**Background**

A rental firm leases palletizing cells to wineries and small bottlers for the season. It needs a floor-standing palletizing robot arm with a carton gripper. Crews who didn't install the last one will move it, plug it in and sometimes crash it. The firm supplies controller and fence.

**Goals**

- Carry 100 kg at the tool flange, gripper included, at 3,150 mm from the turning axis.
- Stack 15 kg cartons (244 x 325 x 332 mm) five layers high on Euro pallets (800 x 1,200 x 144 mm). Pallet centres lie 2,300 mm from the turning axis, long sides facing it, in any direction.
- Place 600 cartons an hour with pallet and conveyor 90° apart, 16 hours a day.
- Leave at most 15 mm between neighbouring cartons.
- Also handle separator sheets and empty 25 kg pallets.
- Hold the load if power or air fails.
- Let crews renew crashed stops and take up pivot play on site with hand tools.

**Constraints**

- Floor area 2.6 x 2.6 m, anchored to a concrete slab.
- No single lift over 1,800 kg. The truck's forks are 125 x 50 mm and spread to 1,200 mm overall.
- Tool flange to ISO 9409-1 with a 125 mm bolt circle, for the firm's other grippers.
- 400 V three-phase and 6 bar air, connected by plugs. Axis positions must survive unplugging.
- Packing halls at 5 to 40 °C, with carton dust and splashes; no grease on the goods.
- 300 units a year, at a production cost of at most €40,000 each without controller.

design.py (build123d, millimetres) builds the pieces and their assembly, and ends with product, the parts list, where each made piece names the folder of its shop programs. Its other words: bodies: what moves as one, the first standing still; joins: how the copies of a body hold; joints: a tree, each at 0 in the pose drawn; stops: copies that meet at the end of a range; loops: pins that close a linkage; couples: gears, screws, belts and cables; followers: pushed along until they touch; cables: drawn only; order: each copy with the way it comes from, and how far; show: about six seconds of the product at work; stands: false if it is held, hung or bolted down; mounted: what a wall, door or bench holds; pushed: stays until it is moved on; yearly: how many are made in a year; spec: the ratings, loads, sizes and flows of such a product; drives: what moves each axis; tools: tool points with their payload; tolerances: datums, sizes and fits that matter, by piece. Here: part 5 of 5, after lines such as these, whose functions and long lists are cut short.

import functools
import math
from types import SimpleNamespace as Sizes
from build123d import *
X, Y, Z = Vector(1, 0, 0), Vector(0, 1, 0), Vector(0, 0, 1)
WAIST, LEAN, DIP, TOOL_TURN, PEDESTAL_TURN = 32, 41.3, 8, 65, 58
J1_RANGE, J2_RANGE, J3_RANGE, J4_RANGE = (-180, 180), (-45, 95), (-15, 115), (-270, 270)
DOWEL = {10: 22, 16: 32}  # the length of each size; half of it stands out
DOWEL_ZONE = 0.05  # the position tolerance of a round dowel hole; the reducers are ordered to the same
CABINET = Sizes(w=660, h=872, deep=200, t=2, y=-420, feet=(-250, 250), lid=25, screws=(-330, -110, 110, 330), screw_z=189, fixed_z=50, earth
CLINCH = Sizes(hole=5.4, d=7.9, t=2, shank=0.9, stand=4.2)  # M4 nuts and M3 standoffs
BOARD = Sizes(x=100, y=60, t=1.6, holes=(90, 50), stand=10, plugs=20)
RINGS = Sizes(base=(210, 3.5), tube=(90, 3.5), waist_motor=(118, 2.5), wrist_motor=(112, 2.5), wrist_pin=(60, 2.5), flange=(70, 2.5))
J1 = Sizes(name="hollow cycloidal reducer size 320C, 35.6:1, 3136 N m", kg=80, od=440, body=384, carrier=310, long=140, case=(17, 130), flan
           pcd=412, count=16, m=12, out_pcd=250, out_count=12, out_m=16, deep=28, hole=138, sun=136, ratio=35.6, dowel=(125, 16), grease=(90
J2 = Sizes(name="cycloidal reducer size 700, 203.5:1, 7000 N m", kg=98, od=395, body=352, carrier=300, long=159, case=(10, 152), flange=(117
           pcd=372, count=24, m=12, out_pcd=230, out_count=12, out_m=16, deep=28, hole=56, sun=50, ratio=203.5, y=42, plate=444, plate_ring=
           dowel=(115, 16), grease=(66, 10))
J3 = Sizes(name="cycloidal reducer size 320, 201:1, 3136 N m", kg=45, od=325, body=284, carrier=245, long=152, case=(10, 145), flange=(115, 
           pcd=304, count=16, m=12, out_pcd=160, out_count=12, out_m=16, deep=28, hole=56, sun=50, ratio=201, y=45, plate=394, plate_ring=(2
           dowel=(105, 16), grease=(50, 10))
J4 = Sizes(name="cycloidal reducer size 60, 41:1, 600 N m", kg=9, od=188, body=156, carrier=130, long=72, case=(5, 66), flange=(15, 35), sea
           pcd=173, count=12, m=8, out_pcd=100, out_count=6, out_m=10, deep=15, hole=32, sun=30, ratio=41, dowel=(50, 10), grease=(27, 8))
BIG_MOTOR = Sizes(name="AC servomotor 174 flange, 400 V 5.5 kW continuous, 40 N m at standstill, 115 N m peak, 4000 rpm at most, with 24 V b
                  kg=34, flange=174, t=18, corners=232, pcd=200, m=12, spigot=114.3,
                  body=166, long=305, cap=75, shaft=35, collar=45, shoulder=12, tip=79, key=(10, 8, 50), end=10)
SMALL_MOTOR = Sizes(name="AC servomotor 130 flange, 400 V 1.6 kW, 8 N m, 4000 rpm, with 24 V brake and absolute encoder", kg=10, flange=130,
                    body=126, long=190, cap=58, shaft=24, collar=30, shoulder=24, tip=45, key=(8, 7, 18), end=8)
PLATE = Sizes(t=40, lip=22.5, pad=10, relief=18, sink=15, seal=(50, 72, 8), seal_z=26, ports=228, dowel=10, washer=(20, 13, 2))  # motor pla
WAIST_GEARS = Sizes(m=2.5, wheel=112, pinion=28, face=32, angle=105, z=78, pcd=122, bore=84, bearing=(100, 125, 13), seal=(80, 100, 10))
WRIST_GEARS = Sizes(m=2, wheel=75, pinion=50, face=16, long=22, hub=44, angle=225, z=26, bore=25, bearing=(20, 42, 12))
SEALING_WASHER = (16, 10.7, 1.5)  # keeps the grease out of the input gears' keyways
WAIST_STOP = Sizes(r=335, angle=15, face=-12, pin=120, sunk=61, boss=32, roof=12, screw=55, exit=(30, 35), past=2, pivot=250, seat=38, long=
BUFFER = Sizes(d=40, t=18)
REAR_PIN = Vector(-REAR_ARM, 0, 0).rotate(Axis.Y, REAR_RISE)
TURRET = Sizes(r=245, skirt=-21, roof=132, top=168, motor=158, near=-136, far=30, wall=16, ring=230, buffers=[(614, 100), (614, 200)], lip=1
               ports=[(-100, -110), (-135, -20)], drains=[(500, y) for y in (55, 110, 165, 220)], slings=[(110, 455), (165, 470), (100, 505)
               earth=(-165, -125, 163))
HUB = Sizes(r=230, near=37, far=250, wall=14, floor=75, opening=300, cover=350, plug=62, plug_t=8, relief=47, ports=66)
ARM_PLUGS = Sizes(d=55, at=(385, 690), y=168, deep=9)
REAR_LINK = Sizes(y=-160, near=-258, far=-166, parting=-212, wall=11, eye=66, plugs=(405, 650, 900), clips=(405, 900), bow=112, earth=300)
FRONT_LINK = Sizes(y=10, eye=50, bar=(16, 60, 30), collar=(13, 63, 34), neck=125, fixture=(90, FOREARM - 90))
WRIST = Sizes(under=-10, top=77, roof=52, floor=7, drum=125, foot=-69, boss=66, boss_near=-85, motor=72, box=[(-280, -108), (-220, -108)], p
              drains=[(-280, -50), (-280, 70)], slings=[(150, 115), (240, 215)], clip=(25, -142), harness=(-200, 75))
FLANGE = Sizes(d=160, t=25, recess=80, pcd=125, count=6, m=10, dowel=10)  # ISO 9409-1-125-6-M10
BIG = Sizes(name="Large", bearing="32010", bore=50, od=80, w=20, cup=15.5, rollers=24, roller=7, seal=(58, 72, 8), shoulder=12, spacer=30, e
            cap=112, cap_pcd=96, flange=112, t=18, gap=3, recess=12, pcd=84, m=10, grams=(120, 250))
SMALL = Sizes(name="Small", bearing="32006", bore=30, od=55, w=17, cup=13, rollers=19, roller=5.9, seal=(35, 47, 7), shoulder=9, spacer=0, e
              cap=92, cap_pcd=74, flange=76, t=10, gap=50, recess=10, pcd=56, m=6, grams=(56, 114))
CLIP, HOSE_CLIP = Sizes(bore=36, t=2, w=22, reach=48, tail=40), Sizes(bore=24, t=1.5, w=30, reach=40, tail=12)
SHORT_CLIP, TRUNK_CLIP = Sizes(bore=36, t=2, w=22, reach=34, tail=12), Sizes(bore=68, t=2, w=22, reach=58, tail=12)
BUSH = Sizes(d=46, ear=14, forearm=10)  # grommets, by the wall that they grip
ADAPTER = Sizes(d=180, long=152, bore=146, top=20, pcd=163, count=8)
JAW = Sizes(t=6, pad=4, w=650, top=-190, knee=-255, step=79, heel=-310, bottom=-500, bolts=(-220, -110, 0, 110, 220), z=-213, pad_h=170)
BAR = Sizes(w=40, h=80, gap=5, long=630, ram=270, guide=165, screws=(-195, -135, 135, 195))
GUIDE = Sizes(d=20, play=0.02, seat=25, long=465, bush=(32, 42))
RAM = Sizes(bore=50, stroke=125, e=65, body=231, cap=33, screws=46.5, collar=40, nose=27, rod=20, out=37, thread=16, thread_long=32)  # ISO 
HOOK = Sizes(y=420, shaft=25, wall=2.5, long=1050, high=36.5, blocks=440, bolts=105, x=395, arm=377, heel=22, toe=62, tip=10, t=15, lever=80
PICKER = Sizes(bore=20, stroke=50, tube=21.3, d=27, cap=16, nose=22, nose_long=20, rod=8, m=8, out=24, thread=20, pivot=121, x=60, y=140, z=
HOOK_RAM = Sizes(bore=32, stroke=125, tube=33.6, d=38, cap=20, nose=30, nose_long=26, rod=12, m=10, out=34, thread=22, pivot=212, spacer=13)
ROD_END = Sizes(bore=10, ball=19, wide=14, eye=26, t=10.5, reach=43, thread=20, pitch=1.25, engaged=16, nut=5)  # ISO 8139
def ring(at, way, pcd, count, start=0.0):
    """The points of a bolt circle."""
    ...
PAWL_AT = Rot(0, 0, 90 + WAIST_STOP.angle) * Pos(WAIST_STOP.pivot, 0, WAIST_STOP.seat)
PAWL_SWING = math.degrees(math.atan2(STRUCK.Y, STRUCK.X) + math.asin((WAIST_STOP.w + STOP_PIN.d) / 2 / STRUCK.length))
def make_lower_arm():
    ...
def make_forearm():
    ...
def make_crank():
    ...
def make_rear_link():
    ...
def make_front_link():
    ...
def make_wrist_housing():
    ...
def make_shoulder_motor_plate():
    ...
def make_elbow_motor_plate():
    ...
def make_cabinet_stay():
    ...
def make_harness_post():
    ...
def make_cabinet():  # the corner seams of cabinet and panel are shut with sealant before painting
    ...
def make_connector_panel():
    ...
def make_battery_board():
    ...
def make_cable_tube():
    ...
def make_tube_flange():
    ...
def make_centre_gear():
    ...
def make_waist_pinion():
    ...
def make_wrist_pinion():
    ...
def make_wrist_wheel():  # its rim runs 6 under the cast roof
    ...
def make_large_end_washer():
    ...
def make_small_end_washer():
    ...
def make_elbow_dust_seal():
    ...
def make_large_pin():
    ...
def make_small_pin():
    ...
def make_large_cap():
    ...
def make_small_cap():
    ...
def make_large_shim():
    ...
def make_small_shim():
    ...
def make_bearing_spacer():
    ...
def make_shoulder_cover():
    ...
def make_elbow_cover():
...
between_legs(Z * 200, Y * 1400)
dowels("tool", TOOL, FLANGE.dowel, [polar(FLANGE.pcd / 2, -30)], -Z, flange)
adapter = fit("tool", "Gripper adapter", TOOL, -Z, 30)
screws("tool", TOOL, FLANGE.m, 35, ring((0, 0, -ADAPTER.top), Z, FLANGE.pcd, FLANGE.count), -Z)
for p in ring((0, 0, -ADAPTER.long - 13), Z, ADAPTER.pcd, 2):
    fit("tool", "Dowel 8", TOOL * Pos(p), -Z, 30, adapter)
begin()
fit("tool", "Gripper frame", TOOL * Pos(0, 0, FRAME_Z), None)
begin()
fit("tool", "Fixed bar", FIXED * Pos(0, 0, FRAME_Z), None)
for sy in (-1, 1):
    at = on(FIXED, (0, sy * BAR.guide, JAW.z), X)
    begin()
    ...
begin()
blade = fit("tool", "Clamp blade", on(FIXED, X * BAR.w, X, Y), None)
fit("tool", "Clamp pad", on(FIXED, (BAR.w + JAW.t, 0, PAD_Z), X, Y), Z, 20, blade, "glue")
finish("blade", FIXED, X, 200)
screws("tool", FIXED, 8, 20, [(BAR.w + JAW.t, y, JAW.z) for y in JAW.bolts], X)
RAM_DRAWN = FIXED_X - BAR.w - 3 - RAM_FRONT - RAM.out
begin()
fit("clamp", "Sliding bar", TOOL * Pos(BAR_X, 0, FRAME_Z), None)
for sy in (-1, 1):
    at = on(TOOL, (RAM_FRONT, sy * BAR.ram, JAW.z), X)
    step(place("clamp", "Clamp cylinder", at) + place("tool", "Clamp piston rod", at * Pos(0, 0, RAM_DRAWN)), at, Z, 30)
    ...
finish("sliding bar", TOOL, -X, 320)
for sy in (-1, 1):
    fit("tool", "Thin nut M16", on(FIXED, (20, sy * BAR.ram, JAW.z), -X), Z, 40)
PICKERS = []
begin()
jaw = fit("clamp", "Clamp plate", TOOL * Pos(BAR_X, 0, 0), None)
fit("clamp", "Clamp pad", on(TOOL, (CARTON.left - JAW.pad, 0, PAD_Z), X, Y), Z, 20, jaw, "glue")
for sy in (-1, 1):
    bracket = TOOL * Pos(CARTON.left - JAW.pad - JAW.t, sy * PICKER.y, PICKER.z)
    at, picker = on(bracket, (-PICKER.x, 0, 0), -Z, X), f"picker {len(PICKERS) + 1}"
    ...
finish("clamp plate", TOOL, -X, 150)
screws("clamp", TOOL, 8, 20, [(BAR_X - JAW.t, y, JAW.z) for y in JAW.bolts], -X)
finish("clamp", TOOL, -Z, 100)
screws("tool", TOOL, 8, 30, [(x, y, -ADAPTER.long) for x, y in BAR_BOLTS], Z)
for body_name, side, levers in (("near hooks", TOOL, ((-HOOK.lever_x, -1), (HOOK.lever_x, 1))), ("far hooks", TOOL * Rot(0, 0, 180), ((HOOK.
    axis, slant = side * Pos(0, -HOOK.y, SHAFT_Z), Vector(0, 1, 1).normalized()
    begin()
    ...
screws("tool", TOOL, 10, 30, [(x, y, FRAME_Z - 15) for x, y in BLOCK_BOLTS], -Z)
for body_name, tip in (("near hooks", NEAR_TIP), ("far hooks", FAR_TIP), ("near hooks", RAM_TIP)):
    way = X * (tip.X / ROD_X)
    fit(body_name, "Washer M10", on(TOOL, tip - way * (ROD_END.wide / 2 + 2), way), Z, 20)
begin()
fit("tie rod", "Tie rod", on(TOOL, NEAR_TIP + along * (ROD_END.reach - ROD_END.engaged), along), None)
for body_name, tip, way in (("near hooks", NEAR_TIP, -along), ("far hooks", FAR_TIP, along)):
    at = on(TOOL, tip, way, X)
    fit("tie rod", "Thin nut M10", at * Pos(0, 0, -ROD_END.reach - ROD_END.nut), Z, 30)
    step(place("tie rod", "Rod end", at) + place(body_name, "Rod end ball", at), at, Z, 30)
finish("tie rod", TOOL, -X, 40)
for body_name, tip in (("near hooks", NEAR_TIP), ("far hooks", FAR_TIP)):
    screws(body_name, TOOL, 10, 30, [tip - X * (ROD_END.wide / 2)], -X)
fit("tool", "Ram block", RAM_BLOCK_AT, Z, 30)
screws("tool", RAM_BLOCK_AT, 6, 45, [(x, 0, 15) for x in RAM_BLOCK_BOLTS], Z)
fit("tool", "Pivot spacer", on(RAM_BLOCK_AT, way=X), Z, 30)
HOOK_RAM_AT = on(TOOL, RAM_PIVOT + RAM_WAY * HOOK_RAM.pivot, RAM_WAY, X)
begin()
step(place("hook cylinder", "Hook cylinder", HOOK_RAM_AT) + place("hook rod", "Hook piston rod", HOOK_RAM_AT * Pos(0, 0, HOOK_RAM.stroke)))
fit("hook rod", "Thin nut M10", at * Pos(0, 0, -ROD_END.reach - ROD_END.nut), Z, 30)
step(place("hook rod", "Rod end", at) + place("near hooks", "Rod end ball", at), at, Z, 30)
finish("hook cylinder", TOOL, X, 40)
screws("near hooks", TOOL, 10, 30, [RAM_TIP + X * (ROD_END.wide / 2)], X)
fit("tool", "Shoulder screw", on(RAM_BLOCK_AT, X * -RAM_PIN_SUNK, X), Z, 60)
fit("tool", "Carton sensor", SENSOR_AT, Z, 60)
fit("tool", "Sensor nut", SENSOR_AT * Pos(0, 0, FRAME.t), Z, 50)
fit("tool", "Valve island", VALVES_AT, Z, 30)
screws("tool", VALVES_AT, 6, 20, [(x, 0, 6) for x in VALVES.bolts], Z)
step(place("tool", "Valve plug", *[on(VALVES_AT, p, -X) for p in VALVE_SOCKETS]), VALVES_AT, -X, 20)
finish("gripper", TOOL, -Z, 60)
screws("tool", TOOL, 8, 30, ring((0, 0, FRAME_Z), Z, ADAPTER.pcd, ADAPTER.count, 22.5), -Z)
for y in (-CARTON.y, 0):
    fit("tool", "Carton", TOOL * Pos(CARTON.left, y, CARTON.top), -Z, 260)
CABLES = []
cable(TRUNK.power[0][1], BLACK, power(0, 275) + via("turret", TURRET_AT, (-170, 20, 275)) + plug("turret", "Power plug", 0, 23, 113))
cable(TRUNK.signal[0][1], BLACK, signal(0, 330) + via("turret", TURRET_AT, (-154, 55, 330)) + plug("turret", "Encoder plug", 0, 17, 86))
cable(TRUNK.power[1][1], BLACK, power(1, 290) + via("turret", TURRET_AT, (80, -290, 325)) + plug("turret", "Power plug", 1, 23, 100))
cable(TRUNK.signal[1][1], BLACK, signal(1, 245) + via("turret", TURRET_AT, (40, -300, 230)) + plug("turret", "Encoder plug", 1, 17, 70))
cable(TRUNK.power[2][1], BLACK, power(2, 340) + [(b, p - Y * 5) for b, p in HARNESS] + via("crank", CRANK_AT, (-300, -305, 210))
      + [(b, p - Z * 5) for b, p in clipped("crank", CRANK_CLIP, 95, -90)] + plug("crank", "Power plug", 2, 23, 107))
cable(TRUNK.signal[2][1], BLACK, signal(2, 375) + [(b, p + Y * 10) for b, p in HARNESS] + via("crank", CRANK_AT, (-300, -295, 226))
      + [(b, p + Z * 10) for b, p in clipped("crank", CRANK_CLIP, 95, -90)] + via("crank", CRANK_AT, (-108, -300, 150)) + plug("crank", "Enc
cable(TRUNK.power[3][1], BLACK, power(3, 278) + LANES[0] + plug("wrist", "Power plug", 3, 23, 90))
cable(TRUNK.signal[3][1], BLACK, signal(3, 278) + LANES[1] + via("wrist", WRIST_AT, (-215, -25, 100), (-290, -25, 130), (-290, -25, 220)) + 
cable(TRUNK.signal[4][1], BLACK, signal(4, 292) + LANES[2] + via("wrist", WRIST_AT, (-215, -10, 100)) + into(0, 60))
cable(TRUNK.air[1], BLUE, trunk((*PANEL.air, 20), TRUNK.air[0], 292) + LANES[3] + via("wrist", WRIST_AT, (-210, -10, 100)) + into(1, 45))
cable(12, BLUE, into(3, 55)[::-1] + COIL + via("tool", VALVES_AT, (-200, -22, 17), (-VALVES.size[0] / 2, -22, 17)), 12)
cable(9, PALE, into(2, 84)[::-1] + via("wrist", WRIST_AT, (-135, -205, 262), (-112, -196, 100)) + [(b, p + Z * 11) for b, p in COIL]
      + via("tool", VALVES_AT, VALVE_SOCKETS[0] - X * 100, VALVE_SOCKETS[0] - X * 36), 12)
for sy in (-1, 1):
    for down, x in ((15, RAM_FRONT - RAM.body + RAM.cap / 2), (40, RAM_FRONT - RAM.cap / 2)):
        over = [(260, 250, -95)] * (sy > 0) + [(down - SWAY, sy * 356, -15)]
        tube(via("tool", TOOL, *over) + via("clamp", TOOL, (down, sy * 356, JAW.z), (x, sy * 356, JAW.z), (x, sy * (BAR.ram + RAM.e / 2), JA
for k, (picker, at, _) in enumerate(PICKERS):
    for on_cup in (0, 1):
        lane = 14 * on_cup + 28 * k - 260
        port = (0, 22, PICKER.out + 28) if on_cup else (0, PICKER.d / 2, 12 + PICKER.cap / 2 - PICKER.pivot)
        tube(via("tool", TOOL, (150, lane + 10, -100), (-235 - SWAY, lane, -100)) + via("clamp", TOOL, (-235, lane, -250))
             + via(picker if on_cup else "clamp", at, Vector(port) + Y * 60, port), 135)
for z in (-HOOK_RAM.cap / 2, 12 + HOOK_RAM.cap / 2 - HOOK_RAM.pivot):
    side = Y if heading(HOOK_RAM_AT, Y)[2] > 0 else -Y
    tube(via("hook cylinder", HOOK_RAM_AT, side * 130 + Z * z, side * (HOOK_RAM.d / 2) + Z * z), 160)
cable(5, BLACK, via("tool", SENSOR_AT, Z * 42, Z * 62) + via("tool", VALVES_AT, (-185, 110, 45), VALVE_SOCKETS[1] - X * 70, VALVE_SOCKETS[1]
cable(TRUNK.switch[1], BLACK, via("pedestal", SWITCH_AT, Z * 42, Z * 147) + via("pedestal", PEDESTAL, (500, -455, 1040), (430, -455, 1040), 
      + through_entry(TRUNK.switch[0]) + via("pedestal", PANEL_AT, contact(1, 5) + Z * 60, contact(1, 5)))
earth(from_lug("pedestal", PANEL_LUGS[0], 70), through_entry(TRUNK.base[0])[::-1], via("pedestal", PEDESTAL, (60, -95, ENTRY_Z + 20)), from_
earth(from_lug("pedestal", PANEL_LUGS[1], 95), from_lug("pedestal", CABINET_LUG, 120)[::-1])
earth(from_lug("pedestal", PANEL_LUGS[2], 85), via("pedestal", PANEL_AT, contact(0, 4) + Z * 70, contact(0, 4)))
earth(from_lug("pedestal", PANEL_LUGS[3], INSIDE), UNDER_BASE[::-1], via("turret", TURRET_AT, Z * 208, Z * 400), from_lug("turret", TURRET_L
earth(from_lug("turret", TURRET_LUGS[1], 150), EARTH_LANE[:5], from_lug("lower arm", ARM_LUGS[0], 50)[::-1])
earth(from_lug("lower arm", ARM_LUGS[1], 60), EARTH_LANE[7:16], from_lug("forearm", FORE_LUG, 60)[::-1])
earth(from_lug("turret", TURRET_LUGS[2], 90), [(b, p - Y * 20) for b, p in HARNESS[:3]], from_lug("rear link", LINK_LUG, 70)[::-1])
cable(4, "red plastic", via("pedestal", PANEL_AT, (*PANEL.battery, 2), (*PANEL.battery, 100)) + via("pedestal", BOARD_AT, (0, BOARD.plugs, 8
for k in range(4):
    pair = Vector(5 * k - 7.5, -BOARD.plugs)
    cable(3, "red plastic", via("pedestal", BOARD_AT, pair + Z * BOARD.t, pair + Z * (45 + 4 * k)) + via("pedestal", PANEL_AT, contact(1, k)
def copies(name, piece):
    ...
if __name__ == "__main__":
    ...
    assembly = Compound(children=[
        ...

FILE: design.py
        *copies("Waist reducer O-ring", make_reducer_seal(J1)),  # Waist reducer O-ring
        *copies("Waist reducer carrier", make_reducer_carrier(J1)),  # Waist reducer carrier
        *copies("Waist main bearing", make_main_bearing(J1)),  # Waist main bearing
        *copies("Waist cycloid disc", make_cycloid_disc(J1)),  # Waist cycloid disc
        *copies("Waist crankshaft", make_crankshaft(J1)),  # Waist crankshaft
        *copies("Waist reducer input", make_waist_input()),  # Waist reducer input
        *copies("Centre gear", make_centre_gear()),  # Centre gear
        *copies("Centre bearing outer ring", make_outer_ring(*WAIST_GEARS.bearing)),  # Centre bearing outer ring
        *copies("Centre bearing inner ring", make_inner_ring(*WAIST_GEARS.bearing)),  # Centre bearing inner ring
        *copies("Cable tube", make_cable_tube()),  # Cable tube
        *copies("Tube flange", make_tube_flange()),  # Tube flange
        *copies("O-ring 118 x 2.5", make_o_ring(118, 2.5)),  # O-ring 118 x 2.5
        *copies("Large motor case", make_motor_case(BIG_MOTOR)),  # Large motor case
        *copies("Large motor stator", make_motor_stator(BIG_MOTOR)),  # Large motor stator
        *copies("Large motor brake", make_motor_brake(BIG_MOTOR)),  # Large motor brake
        *copies("Large motor encoder", make_motor_encoder(BIG_MOTOR)),  # Large motor encoder
        *copies("Large motor cap", make_motor_cap(BIG_MOTOR)),  # Large motor cap
        *copies("Large motor bearing", make_motor_bearing(BIG_MOTOR)),  # Large motor bearing
        *copies("Large motor rotor", make_motor_rotor(BIG_MOTOR)),  # Large motor rotor
        *copies("Large key", make_key(*BIG_MOTOR.key)),  # Large key
        *copies("Waist pinion", make_waist_pinion()),  # Waist pinion
        *copies("Large end washer", make_large_end_washer()),  # Large end washer
        *copies("Power plug", make_angled_plug(23)),  # Power plug
        *copies("Encoder plug", make_angled_plug(17)),  # Encoder plug
        *copies("Grease nipple", make_grease_nipple()),  # Grease nipple
        *copies("Drain plug", make_screw_plug()),  # Drain plug
        *copies("Stop buffer", make_buffer(BUFFER.d, BUFFER.t)),  # Stop buffer
        *copies("Box spacer", make_ring(20, 8.4, JUNCTION.stand)),  # Box spacer
        *copies("Harness bar", make_harness_bar()),  # Harness bar
        *copies("Trunk clip", make_clip(TRUNK_CLIP)),  # Trunk clip
        *copies("Shoulder reducer case", make_reducer_case(J2)),  # Shoulder reducer case
        *copies("Shoulder reducer O-ring", make_reducer_seal(J2)),  # Shoulder reducer O-ring
        *copies("Shoulder reducer carrier", make_reducer_carrier(J2)),  # Shoulder reducer carrier
        *copies("Shoulder main bearing", make_main_bearing(J2)),  # Shoulder main bearing
        *copies("Shoulder cycloid disc", make_cycloid_disc(J2)),  # Shoulder cycloid disc
        *copies("Shoulder crankshaft", make_crankshaft(J2)),  # Shoulder crankshaft
        *copies("Shoulder reducer input", make_input_gear(J2)),  # Shoulder reducer input
        *copies("Shoulder motor plate", make_shoulder_motor_plate()),  # Shoulder motor plate
        *copies("O-ring 340 x 3.5", make_o_ring(340, 3.5)),  # O-ring 340 x 3.5
        *copies("Input seal", make_shaft_seal(*PLATE.seal)),  # Input seal
        *copies("Lower arm", make_lower_arm()),  # Lower arm
        *copies("O-ring 190 x 3.5", make_o_ring(190, 3.5)),  # O-ring 190 x 3.5
        *copies("End cap", make_cup(HUB.plug, HUB.plug_t)),  # End cap
        *copies("Cable bush", make_grommet(BUSH.d, BUSH.ear)),  # Cable bush
        *copies("Short cable bush", make_grommet(BUSH.d, BUSH.forearm)),  # Short cable bush
        *copies("Washer M12", make_ring(*PLATE.washer)),  # Washer M12
        *copies("Sealing washer", make_ring(*SEALING_WASHER)),  # Sealing washer
        *copies("Hole plug", make_cup(ARM_PLUGS.d + 0.4, ARM_PLUGS.deep)),  # Hole plug
        *copies("Elbow bearing outer ring", make_crossed_roller_ring(True)),  # Elbow bearing outer ring
        *copies("Elbow bearing inner ring", make_crossed_roller_ring(False)),  # Elbow bearing inner ring
        *copies("Forearm", make_forearm()),  # Forearm
        *copies("Large pivot seal", make_shaft_seal(*BIG.seal)),  # Large pivot seal
        *copies("O-ring 128 x 3.5", make_o_ring(128, 3.5)),  # O-ring 128 x 3.5
        *copies("Elbow dust seal", make_elbow_dust_seal()),  # Elbow dust seal
        *copies("Crank", make_crank()),  # Crank
        *copies("Elbow reducer case", make_reducer_case(J3)),  # Elbow reducer case
        *copies("Elbow reducer O-ring", make_reducer_seal(J3)),  # Elbow reducer O-ring
        *copies("Elbow reducer carrier", make_reducer_carrier(J3)),  # Elbow reducer carrier
        *copies("Elbow main bearing", make_main_bearing(J3)),  # Elbow main bearing
        *copies("Elbow cycloid disc", make_cycloid_disc(J3)),  # Elbow cycloid disc
        *copies("Elbow crankshaft", make_crankshaft(J3)),  # Elbow crankshaft
        *copies("Elbow reducer input", make_input_gear(J3)),  # Elbow reducer input
        *copies("Elbow motor plate", make_elbow_motor_plate()),  # Elbow motor plate
        *copies("O-ring 270 x 3.5", make_o_ring(270, 3.5)),  # O-ring 270 x 3.5
        *copies("Shoulder cover", make_shoulder_cover()),  # Shoulder cover
        *copies("Elbow cover", make_elbow_cover()),  # Elbow cover
        *copies("Wrist housing", make_wrist_housing()),  # Wrist housing
        *copies("Wrist reducer case", make_reducer_case(J4)),  # Wrist reducer case
        *copies("Wrist reducer O-ring", make_reducer_seal(J4)),  # Wrist reducer O-ring
        *copies("Wrist reducer carrier", make_reducer_carrier(J4)),  # Wrist reducer carrier
        *copies("Wrist main bearing", make_main_bearing(J4)),  # Wrist main bearing
        *copies("Wrist cycloid disc", make_cycloid_disc(J4)),  # Wrist cycloid disc
        *copies("Wrist crankshaft", make_crankshaft(J4)),  # Wrist crankshaft
        *copies("Wrist reducer input", make_wrist_input()),  # Wrist reducer input
        *copies("Small key", make_key(*SMALL_MOTOR.key)),  # Small key
        *copies("Wrist wheel", make_wrist_wheel()),  # Wrist wheel
        *copies("Wheel spacer", make_ring(33, 25.1, 4)),  # Wheel spacer
        *copies("Wheel bearing outer ring", make_outer_ring(*WRIST_GEARS.bearing)),  # Wheel bearing outer ring
        *copies("Wheel bearing inner ring", make_inner_ring(*WRIST_GEARS.bearing)),  # Wheel bearing inner ring
        *copies("Tool flange", make_tool_flange()),  # Tool flange
        *copies("O-ring 70 x 2.5", make_o_ring(*RINGS.flange)),  # O-ring 70 x 2.5
        *copies("O-ring 112 x 2.5", make_o_ring(112, 2.5)),  # O-ring 112 x 2.5
        *copies("Small motor case", make_motor_case(SMALL_MOTOR)),  # Small motor case
        *copies("Small motor stator", make_motor_stator(SMALL_MOTOR)),  # Small motor stator
        *copies("Small motor brake", make_motor_brake(SMALL_MOTOR)),  # Small motor brake
        *copies("Small motor encoder", make_motor_encoder(SMALL_MOTOR)),  # Small motor encoder
        *copies("Small motor cap", make_motor_cap(SMALL_MOTOR)),  # Small motor cap
        *copies("Small motor bearing", make_motor_bearing(SMALL_MOTOR)),  # Small motor bearing
        *copies("Small motor rotor", make_motor_rotor(SMALL_MOTOR)),  # Small motor rotor
        *copies("Wrist pinion", make_wrist_pinion()),  # Wrist pinion
        *copies("Small end washer", make_small_end_washer()),  # Small end washer
        *copies("Junction box", make_junction_box()),  # Junction box
        *copies("Hose clip", make_clip(HOSE_CLIP)),  # Hose clip
        *copies("Short clip", make_clip(SHORT_CLIP)),  # Short clip
        *copies("O-ring 60 x 2.5", make_o_ring(60, 2.5)),  # O-ring 60 x 2.5
        *copies("Large pin", make_large_pin()),  # Large pin
        *copies("Small pin", make_small_pin()),  # Small pin
        *copies("Large taper outer ring", make_taper_cup(BIG)),  # Large taper outer ring
        *copies("Large taper inner ring", make_taper_cone(BIG)),  # Large taper inner ring
        *copies("Bearing spacer", make_bearing_spacer()),  # Bearing spacer
        *copies("Large shim", make_large_shim()),  # Large shim
        *copies("Large locknut", make_locknut(BIG)),  # Large locknut
        *copies("Large cap", make_large_cap()),  # Large cap
        *copies("Rear link", make_rear_link()),  # Rear link
        *copies("Front link", make_front_link()),  # Front link
        *copies("Small pivot seal", make_shaft_seal(*SMALL.seal)),  # Small pivot seal
        *copies("Small taper outer ring", make_taper_cup(SMALL)),  # Small taper outer ring
        *copies("Small taper inner ring", make_taper_cone(SMALL)),  # Small taper inner ring
        *copies("Small shim", make_small_shim()),  # Small shim
        *copies("Small locknut", make_locknut(SMALL)),  # Small locknut
        *copies("Small cap", make_small_cap()),  # Small cap
        *copies("Harness clip", make_clip(CLIP)),  # Harness clip
        *copies("Cabinet", make_cabinet()),  # Cabinet
        *copies("Clinch nut", make_clinch_nut()),  # Clinch nut
        *copies("Entry seal", make_entry_seal()),  # Entry seal
        *copies("Panel gasket", make_panel_gasket()),  # Panel gasket
        *copies("Harness post", make_harness_post()),  # Harness post
        *copies("Nut M6", make_nut(6, 10, 5.2)),  # Nut M6
        *copies("Cabinet stay", make_cabinet_stay()),  # Cabinet stay
        *copies("Connector panel", make_connector_panel()),  # Connector panel
        *copies("Board standoff", make_ring(CLINCH.stand, 3, CABINET.t + BOARD.stand)),  # Board standoff
        *copies("Panel socket", make_panel_socket()),  # Panel socket
        *copies("Battery box", make_battery_box()),  # Battery box
        *copies("Air bulkhead", make_air_bulkhead()),  # Air bulkhead
        *copies("Thin nut M16", make_nut(16, 24, 8)),  # Thin nut M16
        *copies("Battery board", make_battery_board()),  # Battery board
        *copies("Dowel 10", make_dowel(10, DOWEL[10])),  # Dowel 10
        *copies("Gripper adapter", make_gripper_adapter()),  # Gripper adapter
        *copies("Dowel 8", make_ring(8, 0, 26)),  # Dowel 8
        *copies("Gripper frame", make_gripper_frame()),  # Gripper frame
        *copies("Fixed bar", make_fixed_bar()),  # Fixed bar
        *copies("Clamp cylinder", make_ram_body()),  # Clamp cylinder
        *copies("Clamp piston rod", make_ram_rod()),  # Clamp piston rod
        *copies("Washer M16", make_ring(30, 17, 3)),  # Washer M16
        *copies("Guide shaft", make_guide_shaft()),  # Guide shaft
        *copies("Sliding bar", make_sliding_bar()),  # Sliding bar
        *copies("Bush carrier", make_bush_carrier()),  # Bush carrier
        *copies("Linear bush", make_ring(GUIDE.bush[0], GUIDE.d, GUIDE.bush[1])),  # Linear bush
        *copies("Clamp plate", make_clamp_plate()),  # Clamp plate
        *copies("Clamp pad", make_clamp_pad()),  # Clamp pad
        *copies("Picker bracket", make_picker_bracket()),  # Picker bracket
        *copies("Picker cylinder", make_round_cylinder(PICKER)),  # Picker cylinder
        *copies("Picker piston rod", make_round_rod(PICKER)),  # Picker piston rod
        *copies("Nose nut", make_nut(PICKER.nose, 30, 8)),  # Nose nut
        *copies("Thin nut M8", make_nut(8, 13, 4)),  # Thin nut M8
        *copies("Suction cup", make_suction_cup()),  # Suction cup
        *copies("Clamp blade", make_clamp_blade()),  # Clamp blade
        *copies("Hook shaft", make_hook_shaft()),  # Hook shaft
        *copies("Pallet hook", make_pallet_hook()),  # Pallet hook
        *copies("Spring pin", make_ring(HOOK.pin, 3.6, 45)),  # Spring pin
        *copies("Pillow block", make_pillow_block()),  # Pillow block
        *copies("Pillow insert", make_pillow_insert()),  # Pillow insert
        *copies("Set screw", make_set_screw(5, 5)),  # Set screw
        *copies("Hook lever", make_hook_lever()),  # Hook lever
        *copies("Tube plug", make_tube_plug()),  # Tube plug
        *copies("Washer M10", make_ring(20, 10.5, 2)),  # Washer M10
        *copies("Tie rod", make_tie_rod()),  # Tie rod
        *copies("Thin nut M10", make_nut(10, 16, ROD_END.nut)),  # Thin nut M10
        *copies("Rod end", make_rod_end()),  # Rod end
        *copies("Rod end ball", make_rod_end_ball()),  # Rod end ball
        *copies("Ram block", make_ram_block()),  # Ram block
        *copies("Pivot spacer", make_ring(14, 8.1, HOOK_RAM.spacer)),  # Pivot spacer
        *copies("Hook cylinder", make_round_cylinder(HOOK_RAM)),  # Hook cylinder
        *copies("Hook piston rod", make_round_rod(HOOK_RAM)),  # Hook piston rod
        *copies("Shoulder screw", make_shoulder_screw()),  # Shoulder screw
        *copies("Carton sensor", make_proximity_switch()),  # Carton sensor
        *copies("Valve island", make_valve_island()),  # Valve island
        *copies("Valve plug", make_valve_plug()),  # Valve plug
        *copies("Carton", make_carton()),  # Carton
        *copies("Screw M3x6", make_screw(3, 6)),  # Screw M3x6
        *copies("Screw M4x8", make_screw(4, 8)),  # Screw M4x8
        *copies("Bright screw M5x8", make_screw(5, 8)),  # Bright screw M5x8
        *copies("Screw M6x10", make_screw(6, 10)),  # Screw M6x10
        *copies("Screw M6x12", make_screw(6, 12)),  # Screw M6x12
        *copies("Screw M6x16", make_screw(6, 16)),  # Screw M6x16
        *copies("Painted screw M6x16", make_screw(6, 16)),  # Painted screw M6x16
        *copies("Screw M6x20", make_screw(6, 20)),  # Screw M6x20
        *copies("Bright screw M6x20", make_screw(6, 20)),  # Bright screw M6x20
        *copies("Screw M6x25", make_screw(6, 25)),  # Screw M6x25
        *copies("Screw M6x40", make_screw(6, 40)),  # Screw M6x40
        *copies("Bright screw M6x45", make_screw(6, 45)),  # Bright screw M6x45
        *copies("Screw M8x14", make_screw(8, 14)),  # Screw M8x14
        *copies("Screw M8x20", make_screw(8, 20)),  # Screw M8x20
        *copies("Bright screw M8x20", make_screw(8, 20)),  # Bright screw M8x20
        *copies("Screw M8x25", make_screw(8, 25)),  # Screw M8x25
        *copies("Bright screw M8x30", make_screw(8, 30)),  # Bright screw M8x30
        *copies("Screw M8x35", make_screw(8, 35)),  # Screw M8x35
        *copies("Bright screw M8x45", make_screw(8, 45)),  # Bright screw M8x45
        *copies("Screw M8x60", make_screw(8, 60)),  # Screw M8x60
        *copies("Screw M8x100", make_screw(8, 100)),  # Screw M8x100
        *copies("Screw M10x16", make_screw(10, 16)),  # Screw M10x16
        *copies("Screw M10x25", make_screw(10, 25)),  # Screw M10x25
        *copies("Bright screw M10x30", make_screw(10, 30)),  # Bright screw M10x30
        *copies("Screw M10x35", make_screw(10, 35)),  # Screw M10x35
        *copies("Bright screw M10x35", make_screw(10, 35)),  # Bright screw M10x35
        *copies("Screw M12x35", make_screw(12, 35)),  # Screw M12x35
        *copies("Screw M12x45", make_screw(12, 45)),  # Screw M12x45
        *copies("Screw M12x50", make_screw(12, 50)),  # Screw M12x50
        *copies("Screw M12x80", make_screw(12, 80)),  # Screw M12x80
        *copies("Screw M16x25", make_screw(16, 25)),  # Screw M16x25
        *copies("Screw M16x55", make_screw(16, 55)),  # Screw M16x55
        *copies("Screw M16x60", make_screw(16, 60)),  # Screw M16x60
        *copies("Screw M20x40", make_screw(20, 40)),  # Screw M20x40
        *copies("Screw M20x60", make_screw(20, 60)),  # Screw M20x60
    ])


def hinge(name, parent, child, frame, at, way, limits=None, **more):
    return {"name": name, "type": "hinge", "on": parent, "moves": child, "at": point(frame, at), "axis": heading(frame, way), **({"range": list(limits)} if limits else {}), **more}


def slide(name, parent, child, frame, way, limits):
    return {"name": name, "type": "slide", "on": parent, "moves": child, "at": point(frame), "axis": heading(frame, way), "range": list(limits)}


def loop(first, second, frame, at, way):
    return {"between": [first, second], "at": point(frame, at), "axis": heading(frame, way)}


def drive(joint, kind, number, rated, peak, speed):
    return {"joint": joint, "by": [f"{kind} motor stator-{number}", f"{kind} motor rotor-{number}"], "rated": rated, "peak": peak, "speed": speed, "brake": True}


def placed(*points, zone=DOWEL_ZONE):
    """Reamed holes that are held to their places."""
    return {"features": [{"at": list(p), "size": "H7", "position": zone} for p in points]}


def reduces(joint, follower, axis, ratio):
    return {"follows": follower, "drive": axis, "ratio": ratio, "between": [f"{joint} reducer input-1", f"{joint} crankshaft-1"], "unit": True}


product = {
    "name": "Four-axis palletizing robot with carton gripper",
    "yearly": 300,

    "pieces": PIECES,
    "bodies": BODIES,
    "joins": JOINS,
    "joints": [
        hinge("J1 waist", "pedestal", "turret", J1_AT, Z * J1.flange[1], Z, [a - WAIST for a in J1_RANGE]),
        hinge("J2 shoulder", "turret", "lower arm", LOWER_AT, (0, 0, 0), Y, [round(a - LEAN, 1) for a in J2_RANGE]),
        hinge("crank", "lower arm", "crank", CRANK_AT, (0, 0, 0), Y),
        # the controller keeps the two arms 37 degrees apart, so the forearm's whole range needs the lower arm to lean forward
        hinge("J3 elbow", "crank", "forearm", CRANK_AT, (0, 0, 0), Y, [a - DIP for a in J3_RANGE], after={"J2 shoulder": 27}),
        hinge("wrist pivot", "forearm", "wrist", PIVOT_WRIST, Z * 45, Z),
        hinge("J4 tool", "wrist", "tool", J4_AT, Z * 30, Z, [a - TOOL_TURN for a in J4_RANGE]),
        hinge("rear link", "turret", "rear link", REAR_AT, Y * (REAR_LINK.y - 45), Y),
        hinge("front link", "crank", "front link", FRONT_AT, Y * (FRONT_LINK.y + 26), Y),
        hinge("centre gear", "turret", "centre gear", TURRET_AT, Z * (TURRET.roof + 6), Z),
        hinge("waist rotor", "turret", "waist rotor", M1, Z * 16, Z),
        hinge("shoulder rotor", "turret", "shoulder rotor", M2, Z * 16, -Z),
        hinge("elbow rotor", "crank", "elbow rotor", M3, Z * 16, -Z),
        hinge("wrist wheel", "wrist", "wrist wheel", WRIST_AT, Z * (WRIST.roof + 6), Z),
        hinge("wrist rotor", "wrist", "wrist rotor", M4, Z * 16, Z),
        # the range begins at the cartons; without them the clamp closes further, to the end of its stroke
        slide("clamp", "tool", "clamp", FIXED * Pos(BAR.w, 0, JAW.z), X, (0, RAM.stroke - RAM_DRAWN)),
        hinge("near hooks", "tool", "near hooks", TOOL, (0, -HOOK.y, SHAFT_Z), X),
        hinge("far hooks", "tool", "far hooks", TOOL, (0, HOOK.y, SHAFT_Z), X),
        hinge("tie rod", "near hooks", "tie rod", TOOL, NEAR_TIP, X),
        hinge("hook cylinder", "tool", "hook cylinder", TOOL, RAM_PIVOT, X),
        slide("hooks", "hook cylinder", "hook rod", HOOK_RAM_AT, -Z, (0, HOOK_RAM.stroke)),
        *[slide(picker, "clamp", picker, at, Z, (0, PICKER.stroke)) for picker, at, _ in PICKERS],
        hinge("waist stop", "pedestal", "pawl", BASE_AT * PAWL_AT, Z * (WAIST_STOP.t / 2), Z, (-round(PAWL_SWING, 2), round(PAWL_SWING, 2))),
    ],
    "stops": [{"joint": "waist stop", "at": side * round(PAWL_SWING, 2), "between": ["Stop pawl-1", head]} for side, head in zip((1, -1), PAWL_HEADS)],
    "followers": [{"joint": "waist stop", "between": ["Stop pawl-1", "Long stop pin-1"], "pushed": True}],
    "loops": [
        loop("rear link", "crank", CRANK_AT, REAR_PIN + Y * (REAR_LINK.y - 45), Y),
        loop("front link", "wrist", PIVOT_HORN, Z * 26, Z),
        loop("tie rod", "far hooks", TOOL, FAR_TIP, X),
        loop("hook rod", "near hooks", TOOL, RAM_TIP, X),
    ],
    "couples": [
        reduces("Waist", "centre gear", "J1 waist", -J1.ratio),  # the carrier stands still and the case turns
        {"follows": "waist rotor", "drive": "centre gear", "ratio": -WAIST_GEARS.wheel / WAIST_GEARS.pinion, "between": ["Waist pinion-1", "Centre gear-1"]},
        reduces("Shoulder", "shoulder rotor", "J2 shoulder", J2.ratio),
        reduces("Elbow", "elbow rotor", "J3 elbow", J3.ratio),
        reduces("Wrist", "wrist wheel", "J4 tool", J4.ratio),
        {"follows": "wrist rotor", "drive": "wrist wheel", "ratio": -WRIST_GEARS.wheel / WRIST_GEARS.pinion, "between": ["Wrist pinion-1", "Wrist wheel-1"]},
    ],
    # motor torque x ratio x 0.85, or the reducer's rating where that is less
    "drives": [
        drive("J1 waist", "Large", 1, 3136, 7840, 125),
        drive("J2 shoulder", "Large", 2, 6900, 17500, 110),
        drive("J3 elbow", "Large", 3, 3136, 7840, 110),
        drive("J4 tool", "Small", 1, 410, 1200, 350),
        {"joint": "clamp", "by": ["Clamp piston rod-1", "Clamp cylinder-1"], "rated": 800, "peak": 1155, "speed": 200},
        {"joint": "hooks", "by": ["Hook cylinder-1", "Hook piston rod-1"], "rated": 290, "peak": 415, "speed": 200},
        *[{"joint": picker, "by": names, "rated": 110, "peak": 158, "speed": 200} for picker, _, names in PICKERS],
    ],
    "tolerances": {
        "Shoulder motor plate": placed(Vector(J2.pcd / 2, 0, 5)),
        "Elbow motor plate": placed(Vector(J3.pcd / 2, 0, 5)),
        "Tool flange": placed(*ring(Z * 5, -Z, FLANGE.pcd, 1, 30)),
        "Gripper adapter": placed(*ring(Z * -5, Z, FLANGE.pcd, 1, -30), *ring(Z * (5 - ADAPTER.long), Z, ADAPTER.pcd, 2)),
        "Gripper frame": placed(*ring(Z * 5, Z, ADAPTER.pcd, 2), zone=0.07),
    },
    "tools": [{"on": "Tool flange-1", "at": point(TOOL), "payload_kg": 100}],  # gripper and cartons count toward it
    "cables": CABLES,
    "order": STEPS[0],
    "show": [
        {"move": {"J1 waist": -40, "J4 tool": 40, "J2 shoulder": -12}, "seconds": 1.3},
        {"move": {"J2 shoulder": 22, "J3 elbow": 52}, "seconds": 1.4},
        {"move": {"clamp": 60}, "seconds": 0.4},
        {"move": {"clamp": 0}, "seconds": 0.4},
        {"move": {"J2 shoulder": -30, "J3 elbow": -4}, "seconds": 1.5},
        {"move": {"J1 waist": 40, "J4 tool": -240, "J2 shoulder": -10, "J3 elbow": 20}, "seconds": 1.8},
        {"move": {"J1 waist": 0, "J4 tool": 0, "J2 shoulder": 0, "J3 elbow": 0}, "seconds": 1.4},
    ],
    "stands": False,
    "mounted": ["Floor plate-1"],
    # 1450 kg is my estimate for the robot on its pedestal without a controller; the floor plate, the gripper and two cartons come on top
    "spec": {"grams": 1000 * (1450 + 990 + 66 + 30), "volts": 400, "mates": [["Tool flange-1", "PCD 125"]]},
}
